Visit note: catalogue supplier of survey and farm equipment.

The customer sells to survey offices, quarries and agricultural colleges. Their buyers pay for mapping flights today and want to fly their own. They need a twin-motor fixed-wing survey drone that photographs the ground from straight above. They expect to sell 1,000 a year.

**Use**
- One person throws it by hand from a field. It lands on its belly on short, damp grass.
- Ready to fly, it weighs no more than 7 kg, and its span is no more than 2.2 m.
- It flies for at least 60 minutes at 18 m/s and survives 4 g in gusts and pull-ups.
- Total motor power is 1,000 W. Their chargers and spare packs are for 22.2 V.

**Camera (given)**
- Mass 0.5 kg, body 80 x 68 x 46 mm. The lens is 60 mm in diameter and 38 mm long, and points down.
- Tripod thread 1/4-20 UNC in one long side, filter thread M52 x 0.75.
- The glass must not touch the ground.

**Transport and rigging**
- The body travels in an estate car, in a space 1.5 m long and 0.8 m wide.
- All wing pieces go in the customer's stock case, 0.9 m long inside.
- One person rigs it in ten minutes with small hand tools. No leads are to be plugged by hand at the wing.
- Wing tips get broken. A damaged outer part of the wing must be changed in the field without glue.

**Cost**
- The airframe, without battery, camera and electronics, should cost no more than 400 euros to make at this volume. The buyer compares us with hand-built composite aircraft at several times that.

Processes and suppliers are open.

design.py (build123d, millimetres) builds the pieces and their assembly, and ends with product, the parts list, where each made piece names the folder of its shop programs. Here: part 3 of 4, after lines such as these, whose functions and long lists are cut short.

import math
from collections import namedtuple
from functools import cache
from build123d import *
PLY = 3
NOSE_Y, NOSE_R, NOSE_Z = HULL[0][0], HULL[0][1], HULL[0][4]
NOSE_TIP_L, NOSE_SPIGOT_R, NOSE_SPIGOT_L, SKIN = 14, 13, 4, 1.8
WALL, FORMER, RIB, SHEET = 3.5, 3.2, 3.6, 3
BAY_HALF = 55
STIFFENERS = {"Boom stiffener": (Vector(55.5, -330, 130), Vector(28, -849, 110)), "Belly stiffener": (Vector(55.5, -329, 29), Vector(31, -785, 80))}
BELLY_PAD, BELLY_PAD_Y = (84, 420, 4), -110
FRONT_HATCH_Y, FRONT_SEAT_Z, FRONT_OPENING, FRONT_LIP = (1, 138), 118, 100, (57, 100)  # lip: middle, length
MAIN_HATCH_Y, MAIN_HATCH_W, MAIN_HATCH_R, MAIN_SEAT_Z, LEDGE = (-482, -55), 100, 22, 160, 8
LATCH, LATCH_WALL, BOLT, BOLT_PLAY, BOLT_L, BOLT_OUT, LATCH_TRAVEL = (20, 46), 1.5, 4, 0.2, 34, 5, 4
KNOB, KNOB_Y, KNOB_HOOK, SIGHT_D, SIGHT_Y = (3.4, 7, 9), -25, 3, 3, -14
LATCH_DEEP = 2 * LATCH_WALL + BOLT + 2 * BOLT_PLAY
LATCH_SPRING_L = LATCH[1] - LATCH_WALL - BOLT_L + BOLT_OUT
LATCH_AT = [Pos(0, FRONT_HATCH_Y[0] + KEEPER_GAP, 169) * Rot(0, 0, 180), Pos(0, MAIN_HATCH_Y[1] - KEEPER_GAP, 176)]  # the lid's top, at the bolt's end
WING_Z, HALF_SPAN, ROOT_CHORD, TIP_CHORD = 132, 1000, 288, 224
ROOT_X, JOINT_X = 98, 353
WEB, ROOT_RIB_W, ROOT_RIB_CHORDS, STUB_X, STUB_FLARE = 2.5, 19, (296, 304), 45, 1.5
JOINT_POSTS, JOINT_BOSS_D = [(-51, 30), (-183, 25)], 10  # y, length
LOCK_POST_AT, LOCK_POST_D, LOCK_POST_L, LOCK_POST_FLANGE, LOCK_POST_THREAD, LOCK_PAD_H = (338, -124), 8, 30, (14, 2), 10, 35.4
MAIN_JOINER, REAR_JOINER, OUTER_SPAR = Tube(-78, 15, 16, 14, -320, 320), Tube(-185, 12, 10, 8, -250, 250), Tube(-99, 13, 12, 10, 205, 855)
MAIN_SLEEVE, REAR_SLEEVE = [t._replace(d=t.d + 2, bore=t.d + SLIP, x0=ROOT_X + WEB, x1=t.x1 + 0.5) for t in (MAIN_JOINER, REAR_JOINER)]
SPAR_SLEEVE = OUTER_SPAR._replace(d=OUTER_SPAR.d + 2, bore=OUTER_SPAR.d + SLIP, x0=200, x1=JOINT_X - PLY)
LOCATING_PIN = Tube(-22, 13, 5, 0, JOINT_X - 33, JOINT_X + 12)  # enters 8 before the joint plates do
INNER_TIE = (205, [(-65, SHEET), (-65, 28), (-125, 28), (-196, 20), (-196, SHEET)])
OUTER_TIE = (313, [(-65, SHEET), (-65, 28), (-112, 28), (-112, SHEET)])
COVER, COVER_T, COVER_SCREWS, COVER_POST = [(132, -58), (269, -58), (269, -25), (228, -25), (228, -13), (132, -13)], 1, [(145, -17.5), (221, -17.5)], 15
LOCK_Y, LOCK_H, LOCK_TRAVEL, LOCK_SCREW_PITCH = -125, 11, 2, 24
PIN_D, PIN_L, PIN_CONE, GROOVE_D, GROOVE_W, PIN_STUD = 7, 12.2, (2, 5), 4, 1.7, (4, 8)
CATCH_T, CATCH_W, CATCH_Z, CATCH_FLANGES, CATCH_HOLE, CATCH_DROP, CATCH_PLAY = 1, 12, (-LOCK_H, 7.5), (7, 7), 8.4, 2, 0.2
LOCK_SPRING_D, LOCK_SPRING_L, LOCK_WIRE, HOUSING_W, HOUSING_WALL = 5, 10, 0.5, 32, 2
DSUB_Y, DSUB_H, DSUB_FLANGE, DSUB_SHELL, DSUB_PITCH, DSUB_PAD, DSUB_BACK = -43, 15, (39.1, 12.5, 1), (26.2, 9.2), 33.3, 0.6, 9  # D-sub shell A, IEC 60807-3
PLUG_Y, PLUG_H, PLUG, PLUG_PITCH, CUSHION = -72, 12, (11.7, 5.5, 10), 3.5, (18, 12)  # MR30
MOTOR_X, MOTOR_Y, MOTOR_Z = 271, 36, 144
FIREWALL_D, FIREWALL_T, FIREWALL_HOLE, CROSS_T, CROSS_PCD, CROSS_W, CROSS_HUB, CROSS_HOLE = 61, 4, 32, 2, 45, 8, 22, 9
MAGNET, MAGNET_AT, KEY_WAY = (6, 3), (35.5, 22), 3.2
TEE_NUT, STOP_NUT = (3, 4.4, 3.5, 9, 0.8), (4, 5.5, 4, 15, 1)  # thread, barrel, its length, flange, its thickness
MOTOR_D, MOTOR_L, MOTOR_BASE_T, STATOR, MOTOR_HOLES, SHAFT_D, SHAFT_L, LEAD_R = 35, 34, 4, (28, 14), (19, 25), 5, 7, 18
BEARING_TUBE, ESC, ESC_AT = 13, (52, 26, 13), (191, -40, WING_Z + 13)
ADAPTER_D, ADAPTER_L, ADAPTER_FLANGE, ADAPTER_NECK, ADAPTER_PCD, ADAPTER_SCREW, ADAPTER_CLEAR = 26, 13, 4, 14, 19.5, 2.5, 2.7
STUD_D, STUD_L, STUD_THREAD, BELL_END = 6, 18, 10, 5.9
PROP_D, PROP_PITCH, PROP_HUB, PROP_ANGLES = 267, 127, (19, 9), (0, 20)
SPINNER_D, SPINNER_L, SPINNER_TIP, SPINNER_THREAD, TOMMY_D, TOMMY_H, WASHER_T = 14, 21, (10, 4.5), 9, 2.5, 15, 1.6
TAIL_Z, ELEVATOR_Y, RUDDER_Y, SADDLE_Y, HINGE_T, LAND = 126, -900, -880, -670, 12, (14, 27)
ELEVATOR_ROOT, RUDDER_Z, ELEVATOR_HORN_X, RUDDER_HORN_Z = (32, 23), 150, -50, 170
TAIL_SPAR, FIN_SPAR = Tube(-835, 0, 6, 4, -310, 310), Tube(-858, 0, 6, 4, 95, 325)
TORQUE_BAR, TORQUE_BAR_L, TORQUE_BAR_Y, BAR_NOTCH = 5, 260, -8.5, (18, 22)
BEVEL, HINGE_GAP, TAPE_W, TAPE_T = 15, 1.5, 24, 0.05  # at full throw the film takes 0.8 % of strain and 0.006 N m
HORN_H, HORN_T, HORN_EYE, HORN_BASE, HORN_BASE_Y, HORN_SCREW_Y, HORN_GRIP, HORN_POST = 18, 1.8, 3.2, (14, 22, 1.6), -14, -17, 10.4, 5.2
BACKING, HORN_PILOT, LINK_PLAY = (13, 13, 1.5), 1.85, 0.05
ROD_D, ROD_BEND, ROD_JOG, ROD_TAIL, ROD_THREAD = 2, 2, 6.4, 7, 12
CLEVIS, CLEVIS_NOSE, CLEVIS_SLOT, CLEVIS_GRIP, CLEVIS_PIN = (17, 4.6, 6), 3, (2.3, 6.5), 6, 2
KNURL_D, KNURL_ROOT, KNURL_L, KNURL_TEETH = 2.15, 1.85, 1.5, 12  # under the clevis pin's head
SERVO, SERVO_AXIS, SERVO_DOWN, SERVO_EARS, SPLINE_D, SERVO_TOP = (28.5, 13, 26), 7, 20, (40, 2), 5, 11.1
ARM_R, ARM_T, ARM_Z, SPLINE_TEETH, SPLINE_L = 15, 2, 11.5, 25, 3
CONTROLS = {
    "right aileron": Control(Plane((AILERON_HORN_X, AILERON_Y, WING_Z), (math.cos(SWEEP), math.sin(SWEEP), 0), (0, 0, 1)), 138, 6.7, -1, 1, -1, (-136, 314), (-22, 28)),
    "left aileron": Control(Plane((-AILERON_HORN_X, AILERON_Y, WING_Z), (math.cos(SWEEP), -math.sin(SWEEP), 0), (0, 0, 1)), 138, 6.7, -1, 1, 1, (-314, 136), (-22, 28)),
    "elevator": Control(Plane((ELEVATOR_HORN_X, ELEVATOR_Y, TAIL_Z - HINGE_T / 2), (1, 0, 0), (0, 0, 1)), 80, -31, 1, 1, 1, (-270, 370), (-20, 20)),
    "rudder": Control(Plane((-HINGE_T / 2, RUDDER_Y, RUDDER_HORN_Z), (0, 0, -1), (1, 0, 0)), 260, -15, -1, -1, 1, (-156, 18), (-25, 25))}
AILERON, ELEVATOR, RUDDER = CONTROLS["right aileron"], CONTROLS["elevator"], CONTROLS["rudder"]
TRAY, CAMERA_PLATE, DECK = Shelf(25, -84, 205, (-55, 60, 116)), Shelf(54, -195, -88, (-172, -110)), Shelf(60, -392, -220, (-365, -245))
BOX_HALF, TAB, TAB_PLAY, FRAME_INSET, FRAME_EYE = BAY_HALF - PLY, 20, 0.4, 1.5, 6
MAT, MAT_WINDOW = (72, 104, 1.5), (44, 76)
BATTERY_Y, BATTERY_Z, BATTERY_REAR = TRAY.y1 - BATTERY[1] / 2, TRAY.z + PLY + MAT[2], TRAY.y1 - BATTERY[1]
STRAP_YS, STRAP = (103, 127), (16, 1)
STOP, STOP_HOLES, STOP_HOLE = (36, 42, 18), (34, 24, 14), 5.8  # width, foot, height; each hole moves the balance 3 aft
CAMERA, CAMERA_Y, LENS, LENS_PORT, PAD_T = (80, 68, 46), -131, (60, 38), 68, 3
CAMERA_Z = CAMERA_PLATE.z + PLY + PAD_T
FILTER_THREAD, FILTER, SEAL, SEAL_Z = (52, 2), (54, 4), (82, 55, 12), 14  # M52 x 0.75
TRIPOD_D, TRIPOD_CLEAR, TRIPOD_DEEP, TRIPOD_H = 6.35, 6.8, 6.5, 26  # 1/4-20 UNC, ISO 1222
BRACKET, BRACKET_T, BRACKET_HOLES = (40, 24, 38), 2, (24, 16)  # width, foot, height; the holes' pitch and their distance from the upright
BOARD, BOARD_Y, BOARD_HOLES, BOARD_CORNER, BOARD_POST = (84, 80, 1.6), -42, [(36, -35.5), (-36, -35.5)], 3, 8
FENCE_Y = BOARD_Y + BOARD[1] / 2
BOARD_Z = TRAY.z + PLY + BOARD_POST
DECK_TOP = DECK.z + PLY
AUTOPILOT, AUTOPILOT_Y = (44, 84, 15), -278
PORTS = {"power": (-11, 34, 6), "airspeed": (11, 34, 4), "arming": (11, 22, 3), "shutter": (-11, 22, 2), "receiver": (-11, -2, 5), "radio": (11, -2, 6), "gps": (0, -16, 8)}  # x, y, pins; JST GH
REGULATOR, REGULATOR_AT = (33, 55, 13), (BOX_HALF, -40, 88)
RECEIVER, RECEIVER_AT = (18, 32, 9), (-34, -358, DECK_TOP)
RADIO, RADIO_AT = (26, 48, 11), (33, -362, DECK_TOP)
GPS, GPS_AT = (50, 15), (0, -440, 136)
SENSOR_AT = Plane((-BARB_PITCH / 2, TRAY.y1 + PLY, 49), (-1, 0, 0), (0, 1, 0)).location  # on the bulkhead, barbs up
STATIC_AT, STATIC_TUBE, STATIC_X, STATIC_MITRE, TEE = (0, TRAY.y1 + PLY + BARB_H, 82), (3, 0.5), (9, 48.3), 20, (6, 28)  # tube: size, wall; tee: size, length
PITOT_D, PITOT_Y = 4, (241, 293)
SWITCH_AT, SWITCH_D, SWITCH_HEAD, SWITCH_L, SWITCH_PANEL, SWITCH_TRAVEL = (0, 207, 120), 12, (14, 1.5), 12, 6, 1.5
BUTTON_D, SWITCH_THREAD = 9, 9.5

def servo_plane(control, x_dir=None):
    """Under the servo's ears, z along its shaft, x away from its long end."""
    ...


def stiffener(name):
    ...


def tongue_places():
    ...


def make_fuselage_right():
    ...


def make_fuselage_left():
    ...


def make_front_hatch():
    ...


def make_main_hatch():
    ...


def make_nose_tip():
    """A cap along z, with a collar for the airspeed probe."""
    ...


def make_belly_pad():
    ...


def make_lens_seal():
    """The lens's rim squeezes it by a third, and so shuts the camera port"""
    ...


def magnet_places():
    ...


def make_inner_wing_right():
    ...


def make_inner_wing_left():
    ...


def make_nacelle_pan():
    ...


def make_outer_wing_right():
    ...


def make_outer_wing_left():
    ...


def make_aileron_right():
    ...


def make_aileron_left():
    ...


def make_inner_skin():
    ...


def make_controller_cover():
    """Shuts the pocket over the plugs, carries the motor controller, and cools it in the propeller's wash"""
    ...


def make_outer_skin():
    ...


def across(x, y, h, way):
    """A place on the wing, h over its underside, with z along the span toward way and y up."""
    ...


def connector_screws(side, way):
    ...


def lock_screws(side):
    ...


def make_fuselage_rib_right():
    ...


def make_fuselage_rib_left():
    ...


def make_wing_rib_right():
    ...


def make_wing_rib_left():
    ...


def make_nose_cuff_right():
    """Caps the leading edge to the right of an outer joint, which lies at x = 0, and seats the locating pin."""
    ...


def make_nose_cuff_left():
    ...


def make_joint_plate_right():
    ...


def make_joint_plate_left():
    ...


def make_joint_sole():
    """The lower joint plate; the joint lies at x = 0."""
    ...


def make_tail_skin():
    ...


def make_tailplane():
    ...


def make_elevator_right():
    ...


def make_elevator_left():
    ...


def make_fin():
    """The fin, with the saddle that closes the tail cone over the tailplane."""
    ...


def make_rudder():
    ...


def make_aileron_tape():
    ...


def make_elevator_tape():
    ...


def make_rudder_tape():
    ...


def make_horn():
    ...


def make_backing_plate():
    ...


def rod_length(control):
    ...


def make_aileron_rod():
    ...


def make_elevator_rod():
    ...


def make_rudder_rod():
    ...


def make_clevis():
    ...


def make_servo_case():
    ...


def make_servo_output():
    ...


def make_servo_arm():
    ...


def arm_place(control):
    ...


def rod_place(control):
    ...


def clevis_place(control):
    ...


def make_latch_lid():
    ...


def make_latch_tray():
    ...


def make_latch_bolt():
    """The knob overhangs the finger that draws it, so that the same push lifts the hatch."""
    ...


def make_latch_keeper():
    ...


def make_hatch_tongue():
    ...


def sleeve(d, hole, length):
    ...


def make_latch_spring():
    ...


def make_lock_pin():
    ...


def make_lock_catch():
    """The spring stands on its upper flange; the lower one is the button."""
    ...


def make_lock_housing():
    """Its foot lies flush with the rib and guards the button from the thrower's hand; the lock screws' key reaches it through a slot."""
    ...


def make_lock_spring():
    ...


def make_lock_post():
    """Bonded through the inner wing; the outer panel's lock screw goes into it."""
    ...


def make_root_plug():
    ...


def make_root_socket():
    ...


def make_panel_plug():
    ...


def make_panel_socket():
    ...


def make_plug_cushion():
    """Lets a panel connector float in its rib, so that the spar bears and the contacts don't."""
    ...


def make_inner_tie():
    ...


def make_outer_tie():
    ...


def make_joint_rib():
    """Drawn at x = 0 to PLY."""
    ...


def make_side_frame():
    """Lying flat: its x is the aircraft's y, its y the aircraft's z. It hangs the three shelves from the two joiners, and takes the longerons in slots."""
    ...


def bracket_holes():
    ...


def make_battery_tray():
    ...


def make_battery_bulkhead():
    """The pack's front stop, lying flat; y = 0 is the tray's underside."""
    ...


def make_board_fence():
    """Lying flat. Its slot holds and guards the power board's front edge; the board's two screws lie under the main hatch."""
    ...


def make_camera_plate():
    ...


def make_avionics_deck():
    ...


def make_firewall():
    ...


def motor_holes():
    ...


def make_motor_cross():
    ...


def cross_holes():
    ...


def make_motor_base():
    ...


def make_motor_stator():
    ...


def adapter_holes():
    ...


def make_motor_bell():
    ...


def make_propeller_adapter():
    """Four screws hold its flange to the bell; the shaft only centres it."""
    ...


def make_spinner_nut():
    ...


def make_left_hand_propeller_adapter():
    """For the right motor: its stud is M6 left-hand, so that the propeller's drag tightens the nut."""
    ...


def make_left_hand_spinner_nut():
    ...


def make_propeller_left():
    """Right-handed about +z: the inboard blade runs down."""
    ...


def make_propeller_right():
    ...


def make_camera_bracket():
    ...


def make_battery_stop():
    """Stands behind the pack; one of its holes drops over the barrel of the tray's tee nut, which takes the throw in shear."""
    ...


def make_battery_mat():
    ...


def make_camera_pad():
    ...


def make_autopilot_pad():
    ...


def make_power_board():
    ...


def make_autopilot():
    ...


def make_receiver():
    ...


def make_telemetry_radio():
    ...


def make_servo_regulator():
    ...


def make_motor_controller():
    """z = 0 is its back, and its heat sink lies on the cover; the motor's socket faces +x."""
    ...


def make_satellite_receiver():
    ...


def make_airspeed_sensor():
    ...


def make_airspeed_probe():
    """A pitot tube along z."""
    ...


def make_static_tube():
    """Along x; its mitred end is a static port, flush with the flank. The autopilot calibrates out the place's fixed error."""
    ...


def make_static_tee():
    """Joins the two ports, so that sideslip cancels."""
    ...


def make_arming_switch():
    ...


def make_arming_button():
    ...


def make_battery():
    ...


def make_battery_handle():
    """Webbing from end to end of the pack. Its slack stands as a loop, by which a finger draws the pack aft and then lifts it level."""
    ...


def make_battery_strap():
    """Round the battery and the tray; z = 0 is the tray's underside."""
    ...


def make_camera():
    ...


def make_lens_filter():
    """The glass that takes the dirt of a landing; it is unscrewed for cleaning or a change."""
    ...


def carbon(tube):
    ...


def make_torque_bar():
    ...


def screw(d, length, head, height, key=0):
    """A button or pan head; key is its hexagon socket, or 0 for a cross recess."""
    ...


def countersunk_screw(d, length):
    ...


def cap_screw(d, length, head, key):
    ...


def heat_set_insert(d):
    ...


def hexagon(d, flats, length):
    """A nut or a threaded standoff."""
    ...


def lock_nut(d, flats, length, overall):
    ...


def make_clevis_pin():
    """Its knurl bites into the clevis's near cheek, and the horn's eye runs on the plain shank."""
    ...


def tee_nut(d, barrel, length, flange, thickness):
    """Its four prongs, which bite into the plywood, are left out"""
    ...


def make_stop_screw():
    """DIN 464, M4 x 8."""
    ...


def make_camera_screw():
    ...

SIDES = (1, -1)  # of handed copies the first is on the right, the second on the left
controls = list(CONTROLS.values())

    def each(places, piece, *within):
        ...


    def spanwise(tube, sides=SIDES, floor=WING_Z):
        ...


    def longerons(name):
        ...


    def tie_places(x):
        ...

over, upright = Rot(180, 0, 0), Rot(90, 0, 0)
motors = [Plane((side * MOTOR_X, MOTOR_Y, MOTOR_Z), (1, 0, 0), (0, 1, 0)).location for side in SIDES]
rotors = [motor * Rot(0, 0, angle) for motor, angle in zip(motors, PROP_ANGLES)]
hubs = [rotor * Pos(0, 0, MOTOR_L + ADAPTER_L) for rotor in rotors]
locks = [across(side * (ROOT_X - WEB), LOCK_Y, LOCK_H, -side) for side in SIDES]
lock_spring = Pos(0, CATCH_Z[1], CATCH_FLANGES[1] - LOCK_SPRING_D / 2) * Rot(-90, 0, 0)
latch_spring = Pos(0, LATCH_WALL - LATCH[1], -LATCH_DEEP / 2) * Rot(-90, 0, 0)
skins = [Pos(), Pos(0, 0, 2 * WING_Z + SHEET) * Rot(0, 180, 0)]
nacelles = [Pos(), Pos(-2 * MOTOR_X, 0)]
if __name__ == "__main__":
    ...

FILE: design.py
    controllers = [Plane((side * ESC_AT[0], *ESC_AT[1:]), (side, 0, 0), (0, 0, -1)).location for side in SIDES]
    joints = [Pos(side * JOINT_X, 0, WING_Z) for side in SIDES]
    horns = [control.frame.location for control in controls]
    posts = [Pos(x, y + BOARD_Y, TRAY.z) for x, y in BOARD_HOLES]
    stop_nut = Pos(0, BATTERY_REAR - STOP_HOLES[0], TRAY.z)
    cover_posts = [Pos(side * x, y, WING_Z) for side in SIDES for x, y in COVER_SCREWS]
    connector_seats = [place for way in (-1, 1) for side in SIDES for place in connector_screws(side, way)]
    bracket = Pos(0, CAMERA_Y - CAMERA[1] / 2, CAMERA_PLATE.z + PLY)
    flange = WEB + DSUB_PAD
    m3x6, m3x8, m2_nut = screw(3, 6, 5.7, 1.65, 2), screw(3, 8, 5.7, 1.65, 2), hexagon(2, 4, 1.6)

    assembly = Compound(children=[
        Pos() * make_fuselage_right(),  # Fuselage right-1
        Pos() * make_fuselage_left(),  # Fuselage left-1
        *longerons("Boom stiffener"),  # Boom stiffener
        *longerons("Belly stiffener"),  # Belly stiffener
        Pos(0, NOSE_Y, NOSE_Z) * Rot(-90, 0, 0) * make_nose_tip(),  # Nose tip-1
        Pos(0, BELLY_PAD_Y) * make_belly_pad(),  # Belly pad-1
        Pos() * make_front_hatch(),  # Front hatch-1
        Pos() * make_main_hatch(),  # Main hatch-1
        *each(tongue_places(), make_hatch_tongue()),  # Hatch tongue
        *each(LATCH_AT, make_latch_tray()),  # Latch tray
        *each(LATCH_AT, make_latch_lid()),  # Latch lid
        *each(LATCH_AT, make_latch_bolt()),  # Latch bolt
        *each(LATCH_AT, make_latch_spring(), latch_spring),  # Latch spring
        *each(LATCH_AT, make_latch_keeper()),  # Latch keeper
        *each([Plane.YZ.offset(x).location for x in (BOX_HALF, -BAY_HALF)], make_side_frame()),  # Side frame
        Pos(0, 0, TRAY.z) * make_battery_tray(),  # Battery tray-1
        Pos(0, 0, CAMERA_PLATE.z) * make_camera_plate(),  # Camera plate-1
        Pos(0, 0, DECK.z) * make_avionics_deck(),  # Avionics deck-1
        Pos() * make_fuselage_rib_right(),  # Fuselage rib right-1
        Pos() * make_fuselage_rib_left(),  # Fuselage rib left-1
        *each(locks, make_lock_housing()),  # Lock housing
        *each(locks, make_lock_catch()),  # Lock catch
        *each(locks, make_lock_spring(), lock_spring),  # Lock spring
        *each([place for side in SIDES for place in lock_screws(side)], countersunk_screw(2, 6)),  # Housing screw
        *each([place for side in SIDES for place in lock_screws(side)], heat_set_insert(2), Pos(0, 0, -WEB)),  # Housing insert
        *each([across(side * (ROOT_X - flange), DSUB_Y, DSUB_H, -side) for side in SIDES], make_root_socket()),  # Root socket
        *each([across(side * (ROOT_X + flange), DSUB_Y, DSUB_H, side) for side in SIDES], make_root_plug()),  # Root plug
        *each(connector_seats, screw(2.5, 5, 4.7, 1.4, 1.5), Pos(0, 0, DSUB_FLANGE[2])),  # Connector screw
        *each(connector_seats, heat_set_insert(2.5)),  # Connector insert
        *spanwise(MAIN_JOINER, [1]),  # Main joiner
        *spanwise(REAR_JOINER, [1]),  # Rear joiner
        Pos() * make_inner_wing_right(),  # Inner wing right-1
        Pos() * make_inner_wing_left(),  # Inner wing left-1
        Pos() * make_wing_rib_right(),  # Wing rib right-1
        Pos() * make_wing_rib_left(),  # Wing rib left-1
        *each([across(side * ROOT_X, LOCK_Y, LOCK_H, -side) for side in SIDES], make_lock_pin()),  # Lock pin
        *each([across(side * (ROOT_X + WEB), LOCK_Y, LOCK_H, side) for side in SIDES], lock_nut(4, 7, 3.2, 5)),  # Pin nut
        *spanwise(MAIN_SLEEVE),  # Main sleeve
        *spanwise(REAR_SLEEVE),  # Rear sleeve
        *spanwise(SPAR_SLEEVE),  # Spar sleeve
        *each(tie_places(INNER_TIE[0]), make_inner_tie()),  # Inner tie
        *each(tie_places(OUTER_TIE[0]), make_outer_tie()),  # Outer tie
        *each(skins, make_inner_skin()),  # Inner skin
        *each(nacelles, make_nacelle_pan()),  # Nacelle pan
        *each(nacelles, sleeve(MAGNET[0], 0, MAGNET[1]), *[Pos(*at, MOTOR_Z - drop) for drop in (0, MAGNET[1]) for at in magnet_places()]),  # Pan magnet
        *each(motors, make_firewall(), Pos(0, 0, -CROSS_T - FIREWALL_T)),  # Firewall
        *each(motors, tee_nut(*TEE_NUT), *[Pos(0, 0, -CROSS_T - FIREWALL_T) * hole for hole in cross_holes()]),  # Tee nut
        *each(motors, make_motor_cross(), Pos(0, 0, -CROSS_T)),  # Motor cross
        *each(motors, m3x8, *cross_holes()),  # Cross screw
        *each(motors, m3x6, *[Pos(0, 0, -CROSS_T) * hole * over for hole in motor_holes()]),  # Motor screw
        *each(motors, make_motor_base()),  # Motor base
        *each(motors, make_motor_stator()),  # Motor stator
        *each(rotors, make_motor_bell()),  # Motor bell
        rotors[0] * Pos(0, 0, MOTOR_L) * make_left_hand_propeller_adapter(),  # Left-hand propeller adapter-1
        rotors[1] * Pos(0, 0, MOTOR_L) * make_propeller_adapter(),  # Propeller adapter-1
        *each(rotors, cap_screw(ADAPTER_SCREW, 8, 4.5, 2), *[Pos(0, 0, MOTOR_L + ADAPTER_FLANGE) * hole for hole in adapter_holes()]),  # Adapter screw
        hubs[0] * make_propeller_right(),  # Propeller right-1
        hubs[1] * make_propeller_left(),  # Propeller left-1
        *each(hubs, sleeve(12, 6.4, WASHER_T), Pos(0, 0, PROP_HUB[1])),  # Propeller washer
        hubs[0] * Pos(0, 0, PROP_HUB[1] + WASHER_T) * make_left_hand_spinner_nut(),  # Left-hand spinner nut-1
        hubs[1] * Pos(0, 0, PROP_HUB[1] + WASHER_T) * make_spinner_nut(),  # Spinner nut-1
        *each(controllers, make_motor_controller()),  # Motor controller
        *each([Pos(0, 0, WING_Z - COVER_T), Pos(0, 0, WING_Z) * Rot(0, 180, 0)], make_controller_cover()),  # Controller cover
        *each(cover_posts, hexagon(3, 5.5, COVER_POST)),  # Cover standoff
        *each(cover_posts, m3x6, Pos(0, 0, -COVER_T) * over),  # Cover screw
        *each([Pos(side * LOCK_POST_AT[0], LOCK_POST_AT[1], WING_Z + SHEET) for side in SIDES], make_lock_post()),  # Lock post
        *each([Pos(side * (JOINT_X + way * PLY / 2) - PLY / 2, 0) for way in (-1, 1) for side in SIDES], make_joint_rib()),  # Joint rib
        *each([Pos(side * JOINT_X, 0) for side in SIDES], make_nose_cuff_right()),  # Nose cuff right
        *each([Pos(side * JOINT_X, 0) for side in SIDES], make_nose_cuff_left()),  # Nose cuff left
        *each([across(side * JOINT_X, PLUG_Y, PLUG_H, -side) for side in SIDES], make_panel_socket()),  # Panel socket
        *each([across(side * JOINT_X, PLUG_Y, PLUG_H, side) for side in SIDES], make_panel_plug()),  # Panel plug
        *each([across(side * JOINT_X, PLUG_Y, PLUG_H, side * way) for way in (-1, 1) for side in SIDES], make_plug_cushion()),  # Plug cushion
        Pos() * make_outer_wing_right(),  # Outer wing right-1
        Pos() * make_outer_wing_left(),  # Outer wing left-1
        *spanwise(OUTER_SPAR),  # Outer spar
        *spanwise(LOCATING_PIN),  # Locating pin
        *each(skins, make_outer_skin()),  # Outer skin
        Pos() * make_joint_plate_right(),  # Joint plate right-1
        Pos() * make_joint_plate_left(),  # Joint plate left-1
        *each(joints, make_joint_sole()),  # Joint sole
        *each(joints, hexagon(3, 5.5, JOINT_POSTS[0][1]), Pos(0, JOINT_POSTS[0][0])),  # Front standoff
        *each(joints, hexagon(3, 5.5, JOINT_POSTS[1][1]), Pos(0, JOINT_POSTS[1][0])),  # Rear standoff
        *each(joints, m3x8, *[Pos(0, y, length + SKIN) for y, length in JOINT_POSTS]),  # Plate screw
        *each(joints, m3x8, *[Pos(0, y, -SKIN) * over for y, _ in JOINT_POSTS]),  # Sole screw
        *each([Pos(side * LOCK_POST_AT[0], LOCK_POST_AT[1], WING_Z + LOCK_PAD_H) for side in SIDES], screw(4, 10, 7.6, 2.2, 2.5)),  # Lock screw
        Pos() * make_aileron_right(),  # Aileron right-1
        Pos() * make_aileron_left(),  # Aileron left-1
        *each([horns[0], horns[1] * Pos(0, 0, -TAPE_T) * Rot(0, 180, 0)], make_aileron_tape()),  # Aileron tape
        Pos() * make_tailplane(),  # Tailplane-1
        Pos() * make_tail_skin(),  # Tail skin-1
        *spanwise(TAIL_SPAR, [1], TAIL_Z),  # Tail spar
        Pos() * make_elevator_right(),  # Elevator right-1
        Pos() * make_elevator_left(),  # Elevator left-1

        horns[2] * Pos(-ELEVATOR_HORN_X, TORQUE_BAR_Y) * make_torque_bar(),  # Torque bar-1
        horns[2] * make_elevator_tape(),  # Elevator tape-1
        Pos() * make_fin(),  # Fin-1
        Pos(0, FIN_SPAR.y, FIN_SPAR.x0) * carbon(FIN_SPAR),  # Fin spar-1
        Pos() * make_rudder(),  # Rudder-1
        horns[3] * make_rudder_tape(),  # Rudder tape-1
        *each(horns, make_horn()),  # Horn
        *each(horns, make_backing_plate(), Pos(0, HORN_SCREW_Y, HORN_GRIP)),  # Backing plate
        *each(horns, screw(2.2, 9.5, 4.2, 1.8), Pos(0, HORN_SCREW_Y, HORN_GRIP + BACKING[2])),  # Horn screw
        *each([servo_plane(control).location for control in controls], make_servo_case()),  # Servo case
        *each(map(arm_place, controls), make_servo_output()),  # Servo output
        *each(map(arm_place, controls), make_servo_arm()),  # Servo arm
        *each(map(arm_place, controls), screw(2, 5, 4, 1.6), Pos(0, 0, ARM_Z + ARM_T / 2)),  # Arm screw
        *each(map(rod_place, controls[:2]), make_aileron_rod()),  # Aileron rod
        rod_place(ELEVATOR) * make_elevator_rod(),  # Elevator rod-1
        rod_place(RUDDER) * make_rudder_rod(),  # Rudder rod-1
        *each(map(clevis_place, controls), make_clevis()),  # Clevis
        *each(map(clevis_place, controls), m2_nut, Pos(CLEVIS[0] - CLEVIS_NOSE, 0) * Rot(0, 90, 0)),  # Jam nut
        *each(map(clevis_place, controls), make_clevis_pin(), Pos(0, 0, CLEVIS[2] / 2)),  # Clevis pin
        Pos(0, BATTERY_Y, BATTERY_Z) * make_battery(),  # Battery-1
        Pos(0, BATTERY_Y, BATTERY_Z) * make_battery_handle(),  # Battery handle-1
        Pos(0, BATTERY_REAR + MAT[1] / 2 + 4, TRAY.z + PLY) * make_battery_mat(),  # Battery mat-1
        Pos(0, TRAY.y1 + PLY, TRAY.z) * upright * make_battery_bulkhead(),  # Battery bulkhead-1
        Pos(0, BATTERY_REAR, TRAY.z + PLY) * make_battery_stop(),  # Battery stop-1
        stop_nut * tee_nut(*STOP_NUT),  # Stop nut-1
        stop_nut * Pos(0, 0, PLY + BRACKET_T) * make_stop_screw(),  # Stop screw-1
        Pos(0, FENCE_Y, TRAY.z + PLY) * upright * make_board_fence(),  # Board fence-1
        *each([Pos(0, y, TRAY.z) for y in STRAP_YS], make_battery_strap()),  # Battery strap
        Pos(0, BOARD_Y, BOARD_Z) * make_power_board(),  # Power board-1
        *each(posts, hexagon(3, 5.5, BOARD_POST), Pos(0, 0, PLY)),  # Board standoff
        *each(posts, m3x6, over),  # Tray screw
        *each(posts, m3x6, Pos(0, 0, PLY + BOARD_POST + BOARD[2])),  # Board screw
        Pos(REGULATOR_AT) * Rot(0, -90, 0) * make_servo_regulator(),  # Servo regulator-1
        Pos(0, CAMERA_Y, CAMERA_Z - PAD_T) * make_camera_pad(),  # Camera pad-1
        Pos(0, CAMERA_Y, CAMERA_Z) * make_camera(),  # Camera-1
        Pos(0, CAMERA_Y, CAMERA_Z - LENS[1]) * make_lens_filter(),  # Lens filter-1
        Pos(0, CAMERA_Y, SEAL_Z) * make_lens_seal(),  # Lens seal-1
        bracket * make_camera_bracket(),  # Camera bracket-1
        *each([bracket * Pos(*hole, BRACKET_T) for hole in bracket_holes()], screw(3, 10, 5.7, 1.65, 2)),  # Bracket screw
        *each([bracket * Pos(*hole, -PLY) * over for hole in bracket_holes()], lock_nut(3, 5.5, 2.4, 4)),  # Bracket nut
        bracket * Pos(0, -BRACKET_T, TRIPOD_H) * Rot(90, 0, 0) * make_camera_screw(),  # Camera screw-1
        Pos(0, AUTOPILOT_Y, DECK_TOP) * make_autopilot_pad(),  # Autopilot pad-1
        Pos(0, AUTOPILOT_Y, DECK_TOP + PAD_T) * make_autopilot(),  # Autopilot-1
        Pos(RECEIVER_AT) * make_receiver(),  # Receiver-1
        Pos(RADIO_AT) * make_telemetry_radio(),  # Telemetry radio-1
        Pos(GPS_AT) * make_satellite_receiver(),  # Satellite receiver-1
        SENSOR_AT * make_airspeed_sensor(),  # Airspeed sensor-1
        Pos(STATIC_AT) * make_static_tee(),  # Static tee-1
        *each([Pos(STATIC_AT)], make_static_tube(), Pos(), Rot(0, 180, 0)),  # Static tube
        Pos(0, PITOT_Y[0], NOSE_Z) * Rot(-90, 0, 0) * make_airspeed_probe(),  # Airspeed probe-1
        Pos(SWITCH_AT) * make_arming_switch(),  # Arming switch-1
        Pos(SWITCH_AT) * make_arming_button(),  # Arming button-1
        Pos(SWITCH_AT) * over * Pos(0, 0, SWITCH_PANEL) * hexagon(SWITCH_D, SWITCH_HEAD[0], 3),  # Switch nut-1
    ])

    # ------------------------------------------------------------ Pieces
    WHITE, ORANGE, PALE, BLACK, CARBON = "#e9e8e1 plastic", "#e2572b plastic", "#d9d7d2 plastic", "#1c1c1e plastic", "#26272a plastic"

    def made(name, material, finish, **more):
        return {name: {"folder": name.lower().replace(" ", "_").replace("-", "_"), "material": material, "finish": finish, **more}}

    def unit(what, material, finish, grams, *threads):
        return {"bought": what, "material": material, "finish": finish, "grams": grams, **({"threads": list(threads)} if threads else {})}

    def thread(male, d, pitch, start, end):
        return {"male": male, "d": d, "pitch": pitch, "from": list(start), "to": list(end)}

    def carbon_stock(tube):
        length = tube.x1 - tube.x0
        what = f"tube {tube.d:g} x {tube.bore:g}" if tube.bore else f"rod {tube.d:g}"
        return unit(f"carbon fibre {what}, {length:.0f} long", "carbon fibre", CARBON, round(1.55e-3 * length * math.pi * (tube.d ** 2 - tube.bore ** 2) / 4, 1))

    def standoff(length):
        return unit(f"hexagon standoff M3 x {length}, female-female, 5.5 across flats, aluminium", "aluminium", "aluminium", round(0.056 * length, 1),
                    thread(False, 3, 0.5, (0, 0, 0), (0, 0, length)))

    MOTOR = "brushless outrunner motor 2814, 600 KV, 22.2 V 500 W, shaft 5, bell tapped for a bolt-on adapter"
    PACK = "lithium-ion battery pack 6S4P of 21700 cells, 22.2 V 16 Ah, with 50 A fuse, protection board and thermistor, XT90 lead and webbing handle"
    STALL = 0.37
    SERVO_NAME = f"hobby servo 23 g, metal gears, 6 V, {STALL} N m, 0.13 s per 60 deg"
    SWITCH = "arming button M12, momentary, short body with leads, black, 2 A"
    pieces = {}
    for names, material, finish in [
            ([f"{name} {hand}" for name in ("Fuselage", "Inner wing", "Outer wing", "Aileron", "Elevator") for hand in ("right", "left")]
             + ["Front hatch", "Main hatch", "Nacelle pan", "Inner skin", "Outer skin", "Tailplane", "Tail skin", "Fin", "Rudder"], "foam", WHITE),
            (["Nose tip", "Fuselage rib right", "Fuselage rib left", "Wing rib right", "Wing rib left"], "ASA", ORANGE),
            (["Nose cuff right", "Nose cuff left", "Joint plate right", "Joint plate left", "Joint sole", "Latch tray", "Latch lid", "Latch keeper"], "ASA", PALE),
            (["Horn", "Backing plate", "Lock housing"], "PA6", PALE), (["Latch bolt"], "PA6", "dark grey plastic"),
            (["Side frame", "Battery tray", "Camera plate", "Avionics deck", "Firewall", "Joint rib", "Hatch tongue", "Inner tie", "Outer tie", "Battery bulkhead", "Board fence"],
             "plywood", "plywood"),
            (["Belly pad", "Camera pad", "Autopilot pad", "Plug cushion"], "foam", "dark grey plastic"),  # EVA sheet
            (["Lens seal"], "foam", "dark grey plastic"),  # soft EPDM sponge with half-closed cells, 4 kPa at half squeeze
            (["Battery mat"], "rubber", "black rubber"), (["Static tube"], "brass C260", "brass"),
            (["Lock catch"], "stainless steel 304", "stainless steel"), (["Latch spring", "Lock spring"], "stainless steel 304", "stainless steel"),
            (["Motor cross"], "aluminium 6061-T6", "aluminium"), (["Camera bracket", "Battery stop", "Controller cover"], "aluminium 5052-H32", "aluminium"), (["Power board"], "FR4", "green plastic")]:
        for name in names:
            pieces |= made(name, material, finish)
    for name, control in (("Aileron", AILERON), ("Elevator", ELEVATOR), ("Rudder", RUDDER)):
        pieces |= made(f"{name} tape", "PET", WHITE, flexible=True)
        pieces |= made(f"{name} rod", "stainless steel 304", "stainless steel", threads=[thread(True, ROD_D, 0.4, (rod_length(control) - ROD_THREAD, 0, 0), (rod_length(control), 0, 0))])
    ADAPTERS, SPINNERS = ["Left-hand propeller adapter", "Propeller adapter"], ["Left-hand spinner nut", "Spinner nut"]
    for adapter, spinner in zip(ADAPTERS, SPINNERS):
        pieces |= made(adapter, "aluminium 6061-T6", "black anodised", threads=[thread(True, STUD_D, 1, (0, 0, ADAPTER_L + STUD_L - STUD_THREAD), (0, 0, ADAPTER_L + STUD_L))])
        pieces |= made(spinner, "aluminium 6061-T6", "black anodised", threads=[thread(False, STUD_D, 1, (0, 0, 0), (0, 0, SPINNER_THREAD))])
    pieces |= {
        **made("Clevis", "PA6", PALE, threads=[thread(False, ROD_D, 0.4, (CLEVIS[0] - CLEVIS_NOSE, 0, 0), (CLEVIS_SLOT[1], 0, 0))]),
        **made("Lock pin", "stainless steel 303", "stainless steel", threads=[thread(True, PIN_STUD[0], 0.7, (0, 0, -1.5), (0, 0, -PIN_STUD[1]))]),
        **made("Lock post", "aluminium 6061-T6", "aluminium", threads=[thread(False, 4, 0.7, (0, 0, LOCK_POST_L), (0, 0, LOCK_POST_L - LOCK_POST_THREAD))]),
        "Main joiner": carbon_stock(MAIN_JOINER), "Rear joiner": carbon_stock(REAR_JOINER), "Outer spar": carbon_stock(OUTER_SPAR),
        "Main sleeve": carbon_stock(MAIN_SLEEVE), "Rear sleeve": carbon_stock(REAR_SLEEVE), "Spar sleeve": carbon_stock(SPAR_SLEEVE),
        "Tail spar": carbon_stock(TAIL_SPAR), "Fin spar": carbon_stock(FIN_SPAR), "Locating pin": carbon_stock(LOCATING_PIN),
        **{name: carbon_stock(stiffener(name)) for name in STIFFENERS},
        "Torque bar": unit(f"carbon fibre square tube {TORQUE_BAR} x {TORQUE_BAR}, {TORQUE_BAR_L} long", "carbon fibre", CARBON, 6.2),
        "Motor base": unit(MOTOR, "aluminium 7075", "black anodised", 18, *[thread(False, 3, 0.5, hole.position, hole.position + (0, 0, MOTOR_BASE_T)) for hole in motor_holes()]),
        "Motor stator": unit(MOTOR, "copper on silicon steel", "copper", 45),
        "Motor bell": unit(MOTOR, "aluminium and steel", "black anodised", 47, *[
            thread(False, ADAPTER_SCREW, 0.45, hole.position + (0, 0, MOTOR_L), hole.position + (0, 0, MOTOR_L - BELL_END)) for hole in adapter_holes()]),
        "Propeller right": unit("propeller 10.5 x 5, left-handed, bore 6", "PA6-GF30", "#4b4843 plastic", 21),
        "Propeller left": unit("propeller 10.5 x 5, right-handed, bore 6", "PA6-GF30", "#4b4843 plastic", 21),
        "Motor controller": unit("brushless speed controller 40 A, 6S, no regulator, with propeller brake, heat sink, XT60, MR60 and servo connectors", "FR4 and aluminium", BLACK, 36),
        "Servo case": unit(SERVO_NAME, "PA6-GF30", BLACK, 21),
        "Servo output": unit(SERVO_NAME, "brass", "brass", 0.9, thread(False, 2, 0.4, (0, 0, SERVO_TOP), (0, 0, SERVO_TOP - 5))),
        "Servo arm": unit("servo arm 15 mm, spline 5 x 25 teeth", "acetal (POM)", "white plastic", 0.4),
        "Root socket": unit("D-sub 7W2 socket, float mount 0.4 each way, 40 A power contacts, solder cups", "steel and PBT", "nickel", 9),
        "Root plug": unit("D-sub 7W2 plug, 40 A power contacts, solder cups", "steel and PBT", "nickel", 9),
        "Panel socket": unit("MR30 socket, 3 poles", "PA6", "yellow plastic", 1.2), "Panel plug": unit("MR30 plug, 3 poles", "PA6", "yellow plastic", 1.2),
        "Battery": unit(PACK, "lithium-ion", "#27468c plastic", 1900), "Battery handle": unit(PACK, "fabric", "black fabric", 3) | {"flexible": True},
        "Stop screw": unit("knurled thumb screw M4 x 8, with collar, head 16 x 9.5", "stainless steel 303", "stainless steel", 8.4, thread(True, 4, 0.7, (0, 0, 0), (0, 0, -8))),
        "Lens filter": unit("clear protective filter M52 x 0.75", "glass and aluminium", "clear", 14, thread(True, FILTER_THREAD[0], 0.75, (0, 0, 0), (0, 0, FILTER_THREAD[1]))),
        "Static tee": unit("tee for 3 mm tube, two sockets and a barb", "ABS", "white plastic", 0.7),
        "Battery strap": unit("hook-and-loop strap 16 x 450", "fabric", "black fabric", 6) | {"flexible": True},
        "Camera": unit("mapping camera 42 MP, 35 mm lens, own cell", "aluminium and glass", BLACK, 500,
                       thread(False, TRIPOD_D, 1.27, (0, -CAMERA[1] / 2, TRIPOD_H - PAD_T), (0, TRIPOD_DEEP - CAMERA[1] / 2, TRIPOD_H - PAD_T)),
                       thread(False, FILTER_THREAD[0], 0.75, (0, 0, -LENS[1]), (0, 0, 2 * FILTER_THREAD[1] - LENS[1]))),
        "Camera screw": unit("knurled thumb screw 1/4-20 UNC", "aluminium", "aluminium", 5, thread(True, TRIPOD_D, 1.27, (0, 0, 0), (0, 0, 1 - BRACKET_T - TRIPOD_DEEP))),
        "Autopilot": unit("autopilot 5 V 2.5 W, with inertial sensors, compass and barometer", "aluminium and FR4", "dark grey plastic", 60),
        "Servo regulator": unit("servo regulator 6 V 10 A, input to 25.2 V", "aluminium and FR4", "#9a1f1f paint", 57),
        "Receiver": unit("radio receiver 2.4 GHz, 5 V", "ABS", BLACK, 8), "Telemetry radio": unit("telemetry radio 900 MHz, 5 V 0.5 W", "ABS", BLACK, 24),
        "Satellite receiver": unit("satellite receiver with compass, 5 V, with lead", "ABS", BLACK, 32),
        "Airspeed sensor": unit("airspeed sensor, I2C, 5 V", "ABS", BLACK, 5), "Airspeed probe": unit("pitot tube 4 mm", "aluminium", "aluminium", 1.7),
        "Arming switch": unit(SWITCH, "stainless steel 304", "blackened steel", 5, thread(True, SWITCH_D, 0.75, (0, 0, 0), (0, 0, -SWITCH_THREAD))),
        "Arming button": unit(SWITCH, "stainless steel 304", "blackened steel", 0.8),
        "Switch nut": unit(SWITCH, "nickel brass", "nickel", 1.1, thread(False, SWITCH_D, 0.75, (0, 0, 0), (0, 0, 3))),
        "Tee nut": unit("tee nut M3 x 4, steel", "steel", "zinc steel", 0.6, thread(False, 3, 0.5, (0, 0, TEE_NUT[2]), (0, 0, -TEE_NUT[4]))),
        "Stop nut": unit("tee nut M4 x 5, steel", "steel", "zinc steel", 1.7, thread(False, 4, 0.7, (0, 0, STOP_NUT[2]), (0, 0, -STOP_NUT[4]))),
        "Front standoff": standoff(JOINT_POSTS[0][1]), "Rear standoff": standoff(JOINT_POSTS[1][1]), "Board standoff": standoff(BOARD_POST), "Cover standoff": standoff(COVER_POST),
        "Housing insert": {"bought": "INSERT M2x4"}, "Connector insert": {"bought": "INSERT M2.5x4"},
        "Clevis pin": unit(f"knurled hinge pin 2 x 6, round head, steel, straight knurl {KNURL_D} x {KNURL_L} under the head", "steel", "zinc steel", 0.2),
        "Pan magnet": {"bought": "MAGNET 6x3"},
        # screws that have no nylon-insert nut carry a locking patch on their thread
        "Lock screw": {"bought": "ISO7380 M4x10", "finish": "blackened steel"},
        **{name: {"bought": what, "finish": "zinc steel"} for what, names in {
            "ISO10642 M2x6": ["Housing screw"], "ISO4032 M2": ["Jam nut"], "ISO7380 M2.5x5": ["Connector screw"],
            "ISO10511 M3": ["Bracket nut"], "ISO10511 M4": ["Pin nut"],
            "ISO7380 M3x6": ["Motor screw", "Tray screw", "Board screw", "Cover screw"], "ISO7380 M3x8": ["Cross screw", "Plate screw", "Sole screw"], "ISO7380 M3x10": ["Bracket screw"],
            "ISO4762 M2.5x8": ["Adapter screw"], "ISO7089 M6": ["Propeller washer"], "TAPPING 2.2x9.5": ["Horn screw"], "ISO7045 M2x5": ["Arm screw"]}.items() for name in names}}

    # ------------------------------------------------------------ Bodies, joins and joints
    HANDS = [(1, 1, "right"), (2, -1, "left")]  # number of the copy, side, name
    HALVES = ["Fuselage right-1", "Fuselage left-1"]
    RODS = ["Aileron rod-1", "Aileron rod-2", "Elevator rod-1", "Rudder rod-1"]
    TAPES = ["Aileron tape-1", "Aileron tape-2", "Elevator tape-1", "Rudder tape-1"]
    SURFACES = [["Aileron right-1"], ["Aileron left-1"], ["Elevator left-1", "Elevator right-1", "Torque bar-1"], ["Rudder-1"]]
    FIXED = ["Outer wing right-1", "Outer wing left-1", "Tailplane-1", "Fin-1"]
    CARRIERS = ["right outer wing", "left outer wing", "airframe", "airframe"]
    UNSCREWED, HATCH_TIP = 16 * 360, 25
    X, Y, Z = Vector(1, 0, 0), Vector(0, 1, 0), Vector(0, 0, 1)

    def nth(name, n, count):
        """The n-th set of count copies."""
        return [f"{name}-{(n - 1) * count + k + 1}" for k in range(count)]

    def glue(first, *others):
        return [[first, other, "glue"] for other in others]

    def point(place, *at):
        return list((place * Pos(*at)).position)

    def cuffs(n):
        """The inner and the outer panel's."""
        return [f"Nose cuff left-{n}", f"Nose cuff right-{n}"][::1 if n == 1 else -1]

    bodies, axes, loops, stops, springs, drives = {"airframe": []}, [], [], [], [], []
    joins = [*glue("Fuselage left-1", "Fuselage right-1", "Servo case-3", "Servo case-4", "Airspeed probe-1", "Arming switch-1", "Satellite receiver-1"),
             *[join for half in HALVES for join in glue(half, "Nose tip-1", "Belly pad-1", "Latch keeper-1", "Latch keeper-2", "Tail skin-1", "Fin-1", "Battery bulkhead-1", "Lens seal-1")],
             *glue("Tailplane-1", "Tail spar-1", "Tail skin-1", "Fin-1"), *glue("Fin-1", "Fin spar-1"), *glue("Torque bar-1", "Elevator left-1", "Elevator right-1"),
             *glue("Elevator tape-1", "Elevator right-1"), *glue("Avionics deck-1", "Autopilot pad-1", "Receiver-1", "Telemetry radio-1"),
             *glue("Autopilot pad-1", "Autopilot-1"), *glue("Side frame-1", "Servo regulator-1"), *glue("Camera plate-1", "Camera pad-1"),
             *glue("Battery tray-1", "Battery mat-1", "Battery bulkhead-1", "Board fence-1", *nth("Battery strap", 1, 2)), ["Stop nut-1", "Battery tray-1", "press"],
             *glue("Battery-1", "Battery handle-1"), *glue("Battery bulkhead-1", "Airspeed sensor-1"),
             *glue("Static tee-1", *nth("Static tube", 1, 2)), *[[strap, "Battery-1", "tie"] for strap in nth("Battery strap", 1, 2)]]
    for n, side, hand in HANDS:
        inner, outer, wing = f"Inner wing {hand}-1", f"Outer wing {hand}-1", f"{hand} wing"
        on_inner = [f"Wing rib {hand}-1", cuffs(n)[0], *nth("Cover standoff", n, 2), *[f"{name}-{n}" for name in (
            "Main sleeve", "Rear sleeve", "Spar sleeve", "Inner tie", "Outer tie", "Inner skin", "Firewall", "Motor controller", "Lock post", "Joint rib")]]
        on_outer = [f"Outer skin-{n}", f"Joint plate {hand}-1", cuffs(n)[1], f"Joint rib-{n + 2}", f"Outer spar-{n}", f"Servo case-{n}"]
        magnets, (spar, main, rear) = nth("Pan magnet", n, 4), [f"{name} sleeve-{n}" for name in ("Spar", "Main", "Rear")]
        rods = [f"{name}-{n}" for name in STIFFENERS]
        joins += [*glue(HALVES[n - 1], *rods, f"Static tube-{n}", f"Side frame-{n}", f"Fuselage rib {hand}-1"), *glue(inner, *on_inner), *glue(outer, *on_outer),
                  *glue(f"Side frame-{n}", "Battery tray-1", "Camera plate-1", "Avionics deck-1", *rods),
                  *glue(f"Inner tie-{n}", spar, main, rear), *glue(f"Outer tie-{n}", spar, main), *glue(f"Wing rib {hand}-1", main, rear),
                  *glue(f"Plug cushion-{n}", f"Joint rib-{n}", f"Panel socket-{n}"), *glue(f"Plug cushion-{n + 2}", f"Joint rib-{n + 2}", f"Panel plug-{n}"),
                  *[[insert, f"Lock housing-{n}", "press"] for insert in nth("Housing insert", n, 2)],
                  *[[insert, f"{rib} rib {hand}-1", "press"] for rib, k in (("Fuselage", n), ("Wing", n + 2)) for insert in nth("Connector insert", k, 2)],
                  *glue(cuffs(n)[1], f"Locating pin-{n}"), *glue(f"Outer skin-{n}", f"Joint sole-{n}"),
                  *glue(inner, *magnets[:2]), *glue(f"Nacelle pan-{n}", *magnets[2:]), *[[upper, lower, "magnet"] for upper, lower in zip(magnets, magnets[2:])],
                  *[[nut, f"Firewall-{n}", "press"] for nut in nth("Tee nut", n, 4)]]
        bodies[wing] = [inner, *on_inner, *magnets, *nth("Connector screw", n + 2, 2), *nth("Connector insert", n + 2, 2), *nth("Cover screw", n, 2),
                        *nth("Tee nut", n, 4), *nth("Cross screw", n, 4), *nth("Motor screw", n, 4),
                        *[f"{name}-{n}" for name in ("Root plug", "Lock pin", "Pin nut", "Nacelle pan", "Motor cross", "Motor base", "Motor stator", "Panel socket",
                                                     "Plug cushion", "Controller cover")]]
        bodies[f"{hand} outer wing"] = [outer, *on_outer, TAPES[n - 1], f"Plug cushion-{n + 2}", *nth("Plate screw", n, 2), *nth("Sole screw", n, 2),
                                        *[f"{name}-{n}" for name in ("Joint sole", "Panel plug", "Locating pin", "Front standoff", "Rear standoff")]]
        bodies[f"{hand} lock screw"] = [f"Lock screw-{n}"]
        bodies[f"{hand} catch"] = [f"Lock catch-{n}"]
        bodies[f"{hand} propeller"] = [f"Propeller {hand}-1", f"{ADAPTERS[n - 1]}-1", f"{SPINNERS[n - 1]}-1", f"Motor bell-{n}", *nth("Adapter screw", n, 4), f"Propeller washer-{n}"]
        axes += [{"name": f"{hand} lock", "type": "slide", "on": "airframe", "moves": f"{hand} catch", "at": point(locks[n - 1]), "axis": Z, "range": [0, LOCK_TRAVEL]},
                 {"name": f"{hand} wing off", "type": "slide", "on": "airframe", "moves": wing, "at": [side * ROOT_X, MAIN_JOINER.y, WING_Z + MAIN_JOINER.h], "axis": X * side,
                  "range": [0, MAIN_JOINER.x1 - ROOT_X], "comes_out": True, "after": {f"{hand} lock": LOCK_TRAVEL}, "holds_by": [f"Lock catch-{n}", f"Lock pin-{n}"]},
                 {"name": f"{hand} lock screw", "type": "screw", "on": wing, "moves": f"{hand} lock screw", "at": [side * LOCK_POST_AT[0], LOCK_POST_AT[1], WING_Z + LOCK_POST_L],
                  "axis": Z, "pitch": 0.7, "range": [0, UNSCREWED], "comes_out": True},
                 {"name": f"{hand} outer wing off", "type": "slide", "on": wing, "moves": f"{hand} outer wing", "at": [side * JOINT_X, OUTER_SPAR.y, WING_Z + OUTER_SPAR.h],
                  "axis": X * side, "range": [0, JOINT_X - OUTER_SPAR.x0], "comes_out": True, "after": {f"{hand} lock screw": UNSCREWED},
                  "holds_by": [f"Lock screw-{n}", f"Joint plate {hand}-1"]},
                 {"name": f"{hand} propeller", "type": "hinge", "on": wing, "moves": f"{hand} propeller", "at": point(motors[n - 1], 0, 0, MOTOR_L / 2), "axis": Y}]
        stops += [{"joint": f"{hand} lock", "at": at, "between": [f"Lock catch-{n}", f"Lock housing-{n}"]} for at in (0, LOCK_TRAVEL)]
        stops += [{"joint": f"{hand} wing off", "at": 0, "between": [f"Wing rib {hand}-1", f"Fuselage rib {hand}-1"]},
                  {"joint": f"{hand} outer wing off", "at": 0, "between": [f"Joint rib-{n + 2}", f"Joint rib-{n}"]},
                  {"joint": f"{hand} lock screw", "at": 0, "between": [f"Lock screw-{n}", f"Joint plate {hand}-1"]}]
        springs += [{"copy": f"Lock spring-{n}", "from": [f"{hand} catch", point(locks[n - 1] * lock_spring)],
                     "to": ["airframe", point(locks[n - 1] * lock_spring, 0, 0, LOCK_SPRING_L)]}]
        # the brake is the controller's: with the throttle shut it shorts the windings, so that the blades stand still at touchdown and the ground turns them level
        # the wait at the throw is the autopilot's: both motors stay off until 0.3 s after the push ends, and below 4 m/s over the ground
        drives += [{"joint": f"{hand} propeller", "by": [f"Motor stator-{n}", f"Motor bell-{n}"], "rated": 0.3, "peak": 0.4, "speed": 69000, "brake": True}]  # 22 N of static thrust
    for n, (name, control) in enumerate(CONTROLS.items(), 1):
        carrier, axis = CARRIERS[n - 1], control.frame.x_dir
        bodies[name] = [*SURFACES[n - 1], f"Horn-{n}", f"Backing plate-{n}", f"Horn screw-{n}"]
        bodies[f"{name} arm"] = [f"Servo output-{n}", f"Servo arm-{n}", f"Arm screw-{n}"]
        bodies[f"{name} rod"] = [RODS[n - 1], f"Jam nut-{n}", f"Clevis-{n}", f"Clevis pin-{n}"]
        joins += [*glue(TAPES[n - 1], FIXED[n - 1], SURFACES[n - 1][0]), *glue(f"Horn-{n}", SURFACES[n - 1][0]), [f"Clevis pin-{n}", f"Clevis-{n}", "press"]]
        axes += [{"name": name, "type": "hinge", "on": carrier, "moves": name, "at": control.frame.origin, "axis": axis, "range": control.travel, "flexes": TAPES[n - 1]},
                 {"name": f"{name} servo", "type": "hinge", "on": carrier, "moves": f"{name} arm", "at": point(arm_place(control), 0, 0, SERVO[2] - SERVO_DOWN), "axis": axis},
                 {"name": f"{name} rod", "type": "hinge", "on": f"{name} arm", "moves": f"{name} rod", "at": point(arm_place(control), ARM_R, 0, ARM_Z), "axis": axis}]
        loops += [{"between": [f"{name} rod", name], "at": point(clevis_place(control)), "axis": axis}]
        drives += [{"joint": name, "by": [f"Servo case-{n}", f"Servo output-{n}"], "rated": round(STALL / 2 * HORN_H / ARM_R, 2), "peak": round(STALL * HORN_H / ARM_R, 2),
                    "speed": round(60 / 0.13 * ARM_R / HORN_H), "brake": False}]
    HATCHES = [(1, "front", Vector(0, FRONT_HATCH_Y[1], FRONT_SEAT_Z + 4), -X), (2, "main", Vector(0, MAIN_HATCH_Y[0], MAIN_SEAT_Z + 4), X)]  # each tips about its tongue
    for n, name, heel, axis in HATCHES:
        hatch, place = f"{name.title()} hatch-1", LATCH_AT[n - 1]
        bodies[f"{name} hatch"] = [hatch, f"Hatch tongue-{n}", f"Latch tray-{n}", f"Latch lid-{n}", f"Latch spring-{n}"]
        bodies[f"{name} bolt"] = [f"Latch bolt-{n}"]
        joins += [*glue(hatch, f"Hatch tongue-{n}", f"Latch tray-{n}", f"Latch lid-{n}"), *glue(f"Latch tray-{n}", f"Latch lid-{n}")]
        # there is no hinge pin: the hatch is tipped up about its tongue, then drawn out and lifted away
        axes += [{"name": f"{name} hatch", "type": "hinge", "on": "airframe", "moves": f"{name} hatch", "at": heel, "axis": axis, "range": [0, HATCH_TIP],
                  "lifts_off": True, "after": {f"{name} latch": LATCH_TRAVEL}, "holds_by": [f"Latch bolt-{n}", f"Latch keeper-{n}"]},
                 {"name": f"{name} latch", "type": "slide", "on": f"{name} hatch", "moves": f"{name} bolt", "at": point(place, 0, KNOB_Y, -LATCH_DEEP / 2),
                  "axis": -Plane(place).y_dir, "range": [0, LATCH_TRAVEL]}]
        stops += [{"joint": f"{name} latch", "at": at, "between": [f"Latch bolt-{n}", f"Latch lid-{n}"]} for at in (0, LATCH_TRAVEL)]
        springs += [{"copy": f"Latch spring-{n}", "from": [f"{name} hatch", point(place * latch_spring)], "to": [f"{name} bolt", point(place * latch_spring, 0, 0, LATCH_SPRING_L)]}]
    bodies["arming button"] = ["Arming button-1"]
    axes += [{"name": "arming", "type": "slide", "on": "airframe", "moves": "arming button", "at": SWITCH_AT, "axis": -Z, "range": [0, SWITCH_TRAVEL],
              "holds_by": ["Arming switch-1", "Arming button-1"]}]

    # ------------------------------------------------------------ Order of assembly
    def put(copies, way=None, travel=30, **more):
        return {"put": [copies] if isinstance(copies, str) else copies, **({"from": way, "travel": travel} if way is not None else {}), **more}

    def group(name, steps, way=None, travel=30, **more):
        return [{"group": name, "steps": steps}, put(f"@{name}", way, travel, **more)]

    def horn_steps(n):
        way = controls[n - 1].frame.z_dir
        return [put(f"Horn-{n}", -way), put(f"Backing plate-{n}", way), put(f"Horn screw-{n}", way)]

    def linkage_steps(n, **more):
        shaft, tip = servo_plane(controls[n - 1]).z_dir, Plane(rod_place(controls[n - 1])).x_dir
        return [*group(f"linkage {n}", [put(RODS[n - 1]), put(f"Servo arm-{n}", along=RODS[n - 1]), put(f"Jam nut-{n}", tip), put(f"Clevis-{n}", tip)], shaft, 20, **more),
                put(f"Arm screw-{n}", shaft)]

    def connector_steps(copy, n, way):
        """The connector is soldered to its harness on the bench; the wires go ahead of it through the rib's window."""
        return [*group(f"wired connector {n}", [put(copy)], way), put(nth("Connector screw", n, 2), way)]

    def wing_steps(n, side, hand):
        out = X * side
        drive = [put(f"Firewall-{n}"), put(nth("Tee nut", n, 4), -Y),
                 *group(f"{hand} motor", [put([f"Motor base-{n}", f"Motor stator-{n}", f"Motor bell-{n}"]), put(f"Motor cross-{n}", -Y), put(nth("Motor screw", n, 4), -Y)], Y),
                 put(nth("Cross screw", n, 4), Y, 60)]
        rib = [put(f"Wing rib {hand}-1"), put(f"Pin nut-{n}", out), put(f"Lock pin-{n}", -out), put(nth("Connector insert", n + 2, 2), -out)]
        spars = [put(f"Inner tie-{n}"), put([f"Main sleeve-{n}", f"Rear sleeve-{n}", f"Spar sleeve-{n}"], out, 130), put(f"Outer tie-{n}", out, 50)]
        inner = [put(f"Inner wing {hand}-1"), *group(f"{hand} spars", spars, -Z, 70), put([f"Lock post-{n}", f"Motor controller-{n}", *nth("Cover standoff", n, 2)], -Z, 70),
                 *group(f"{hand} drive", drive, -Z, 80), put(f"Joint rib-{n}", out), put(f"Plug cushion-{n}", out), put(f"Panel socket-{n}", out), put(nth("Pan magnet", n, 4)[:2], -Z),
                 *group(f"{hand} wing rib", rib, -out, 40), *connector_steps(f"Root plug-{n}", n + 2, -out), put(f"Inner skin-{n}", -Z),
                 put(f"Controller cover-{n}", -Z), put(nth("Cover screw", n, 2), -Z),
                 *group(f"{hand} pan", [put(f"Nacelle pan-{n}"), put(nth("Pan magnet", n, 4)[2:], Z)], -Z, 50), put(cuffs(n)[0], out, 40)]
        outer = [put(f"Outer wing {hand}-1"), put(f"Outer spar-{n}", -Z), put(f"Joint rib-{n + 2}", -out, 170), put(f"Plug cushion-{n + 2}", -out), put(f"Panel plug-{n}", -out),
                 put(cuffs(n)[1], -out, 40), put(f"Locating pin-{n}", -out), put(TAPES[n - 1], -Z), put(SURFACES[n - 1], Z), *horn_steps(n),
                 *group(f"{hand} servo", [put([f"Servo case-{n}", f"Servo output-{n}"]), *linkage_steps(n)], -Z, 40), put(f"Clevis pin-{n}", servo_plane(controls[n - 1]).z_dir),
                 put(f"Outer skin-{n}", -Z), put(f"Joint sole-{n}", -Z), put([f"Front standoff-{n}", f"Rear standoff-{n}"], Z, 50), put(nth("Sole screw", n, 2), -Z),
                 put(f"Joint plate {hand}-1", Z), put(nth("Plate screw", n, 2), Z)]
        return [*group(f"{hand} inner panel", inner, out, 240, aside={f"Lock catch-{n}": Z * CATCH_DROP}), *group(f"{hand} outer panel", outer, out, 170), put(f"Lock screw-{n}", Z)]

    def root_steps(n, side, hand):
        inboard = X * -side
        lock = [put(f"Lock housing-{n}"), put(nth("Housing insert", n, 2), -inboard), put(f"Lock catch-{n}", -inboard), put(f"Lock spring-{n}", -inboard)]
        return [*group(f"{hand} root", [put(f"Fuselage rib {hand}-1"), put(nth("Connector insert", n, 2), -inboard)], -inboard, 40),
                *group(f"{hand} lock", lock, -Z, 40), put(nth("Housing screw", n, 2), -inboard), *connector_steps(f"Root socket-{n}", n, -inboard)]

    def hatch_steps(n, name, heel, axis):
        steps = [put(f"{name.title()} hatch-1"), put(f"Hatch tongue-{n}", -Z), put(f"Latch tray-{n}", Z), put(f"Latch bolt-{n}", Z), put(f"Latch spring-{n}", Z),
                 put(f"Latch lid-{n}", path=[Z * (LATCH_WALL + BOLT_PLAY), Plane(LATCH_AT[n - 1]).y_dir * (KNOB_HOOK + 0.5), Z * 30])]
        away = Z.cross(axis)
        return group(f"{name} lid", steps, turn={"at": heel, "axis": axis, "angle": HATCH_TIP}, path=[away * 14 + Z * 6.5, Z * 80])

    def propeller_steps(n, hand):
        return [put(f"{ADAPTERS[n - 1]}-1", Y), put(nth("Adapter screw", n, 4), Y), put(f"Propeller {hand}-1", Y), put(f"Propeller washer-{n}", Y),
                put(f"{SPINNERS[n - 1]}-1", Y)]

    tray = [put("Battery tray-1"), put("Stop nut-1", -Z), put(["Battery mat-1", "Battery bulkhead-1", "Board fence-1", *nth("Board standoff", 1, 2)], Z),
            put(nth("Battery strap", 1, 2), in_place="threaded"), put("Airspeed sensor-1", Y), put(nth("Tray screw", 1, 2), -Z),
            put("Power board-1", path=[Y * -(PLY + 1), Z * 40]), put(nth("Board screw", 1, 2), Z)]
    mount = [put("Camera plate-1"), put("Camera pad-1", Z), put("Camera bracket-1", Z), put(nth("Bracket screw", 1, 2), Z), put(nth("Bracket nut", 1, 2), -Z)]
    deck = [put("Avionics deck-1"), put(["Autopilot pad-1", "Receiver-1", "Telemetry radio-1"], Z), put("Autopilot-1", Z)]
    box = [put("Side frame-2"), *group("tray", tray, X), *group("camera mount", mount, X), *group("deck", deck, X), put("Side frame-1", X), put("Servo regulator-1", -X)]
    tail = [put("Tailplane-1"), put("Tail spar-1", -Z), put("Tail skin-1", -Z), put("Elevator tape-1", -Z),
            *group("elevator", [put("Torque bar-1"), put(["Elevator left-1", "Elevator right-1"], Z)], Z), *horn_steps(3)]
    fin = [put("Fin-1"), put("Fin spar-1", -Z, 210), put("Rudder tape-1", -X), put("Rudder-1", X), *horn_steps(4)]
    order = [put("Fuselage left-1"), put([f"{name}-2" for name in STIFFENERS], X, 90), *group("box", box, X, 130),
             *group("static line", [put("Static tee-1"), put("Static tube-1", X), put("Static tube-2", -X)], X, 110),
             put(["Airspeed probe-1", "Satellite receiver-1", "Lens seal-1"], X, 60), put(["Arming switch-1", "Arming button-1", "Switch nut-1"], X),
             put(["Servo case-3", "Servo output-3"], -X, 50), put(["Servo case-4", "Servo output-4"], Z, 50),
             *group("right shell", [put("Fuselage right-1"), put([f"{name}-1" for name in STIFFENERS], -X, 90)], X, 80),
             put("Nose tip-1", Y, 40), put("Belly pad-1", -Z), *[step for hand in HANDS for step in root_steps(*hand)],
             *group("tail", tail, Z, 80), *group("fin", fin, Z, 80),
             *[step for n in (3, 4) for control in [controls[n - 1]] for step in (
                 *linkage_steps(n, turn={"at": servo_plane(control).origin, "axis": control.frame.x_dir, "angle": 360 / SPLINE_TEETH}),
                 put(f"Clevis pin-{n}", -control.frame.x_dir))],
             put(["Main joiner-1", "Rear joiner-1"], X, 440), *[step for hand in HANDS for step in wing_steps(*hand)],
             *[step for n, _, hand in HANDS for step in propeller_steps(n, hand)],  # before the battery, so that no motor can start while fingers hold a blade
             *group("camera", [put("Camera-1"), put("Lens filter-1", -Z)], Z, 180), put("Camera screw-1", path=[Y * -35, Z * 130]),
             put(["Battery-1", "Battery handle-1"], path=[Y * (sum(FRONT_HATCH_Y) / 2 - BATTERY_Y), Z * 160]), put("Battery stop-1", Z, 150), put("Stop screw-1", Z, 150),
             *[step for hatch in HATCHES for step in hatch_steps(*hatch)], put(nth("Latch keeper", 1, 2), Z)]

    # ------------------------------------------------------------ Wiring
    # Rails
    #   VBAT, VBUS  22.2 V, 40 A (45 A at launch)  battery (fuse 50 A) > XT90 > power board J1 > shunt; pulling the XT90 cuts everything
    #   +6V         6 V, 2.4 A (5 A at stall)      board J4 (plug-in fuse 7 A) > servo regulator (3.9 A in at most) > two plugs on the autopilot's servo rail
    #   +5V         5 V, 1 A                       the board's converter (fuse 1 A) > J5 > autopilot, which feeds radios and sensors
    # Drives
    #   motors      20 A each     board J2, J3 (a 30 A blade fuse each) > root harness > D-sub > wing harness > XT60 > 40 A controller > MR60; throttle and brake from the servo rail
    #   ailerons    0.6 A each    servo rail > root harness > D-sub > wing harness > MR30 > extension > servo lead
    #   elevator and rudder       servo rail > tail harness > servo leads
    # Sensors and switches
    #   airspeed sensor and arming button (the autopilot enables or stops the drives by it): nose harness; battery current and voltage: J5;
    #   satellite receiver with compass, receiver, telemetry radio and camera shutter: a lead each to the autopilot's port
    SIGNAL, SERVO_WIRE, MOTOR_WIRE, BATTERY_WIRE, MOTOR_AMPS, SERVO_AMPS = "AWG28", "AWG22 silicone", "AWG12 silicone", "AWG10 silicone", 20, 0.6
    PORT_Z, WALL_X, XT90_AT = DECK_TOP + PAD_T + AUTOPILOT[2], BOX_HALF - 2.5, (0, 40, 92)

    SERVO_PLUGS = {"right aileron": ((545, PLUG_Y, 141), X), "left aileron": ((-545, PLUG_Y, 141), -X), "elevator": ((6, -776, 92), -Y), "rudder": ((-21, -620, 102), Z)}

    def end(on, by, at, out, row=X, **more):
        return {"on": on, "by": by, "at": list(at), "out": out, "row": row, **more}

    def board(ref):
        return {"board": "Power board-1", "ref": ref, "out": Z}

    def port(name):
        x, y, pins = PORTS[name]
        return end("Autopilot-1", f"JST GH {pins}", (x, AUTOPILOT_Y + y, PORT_Z), Z, keyed="labelled")
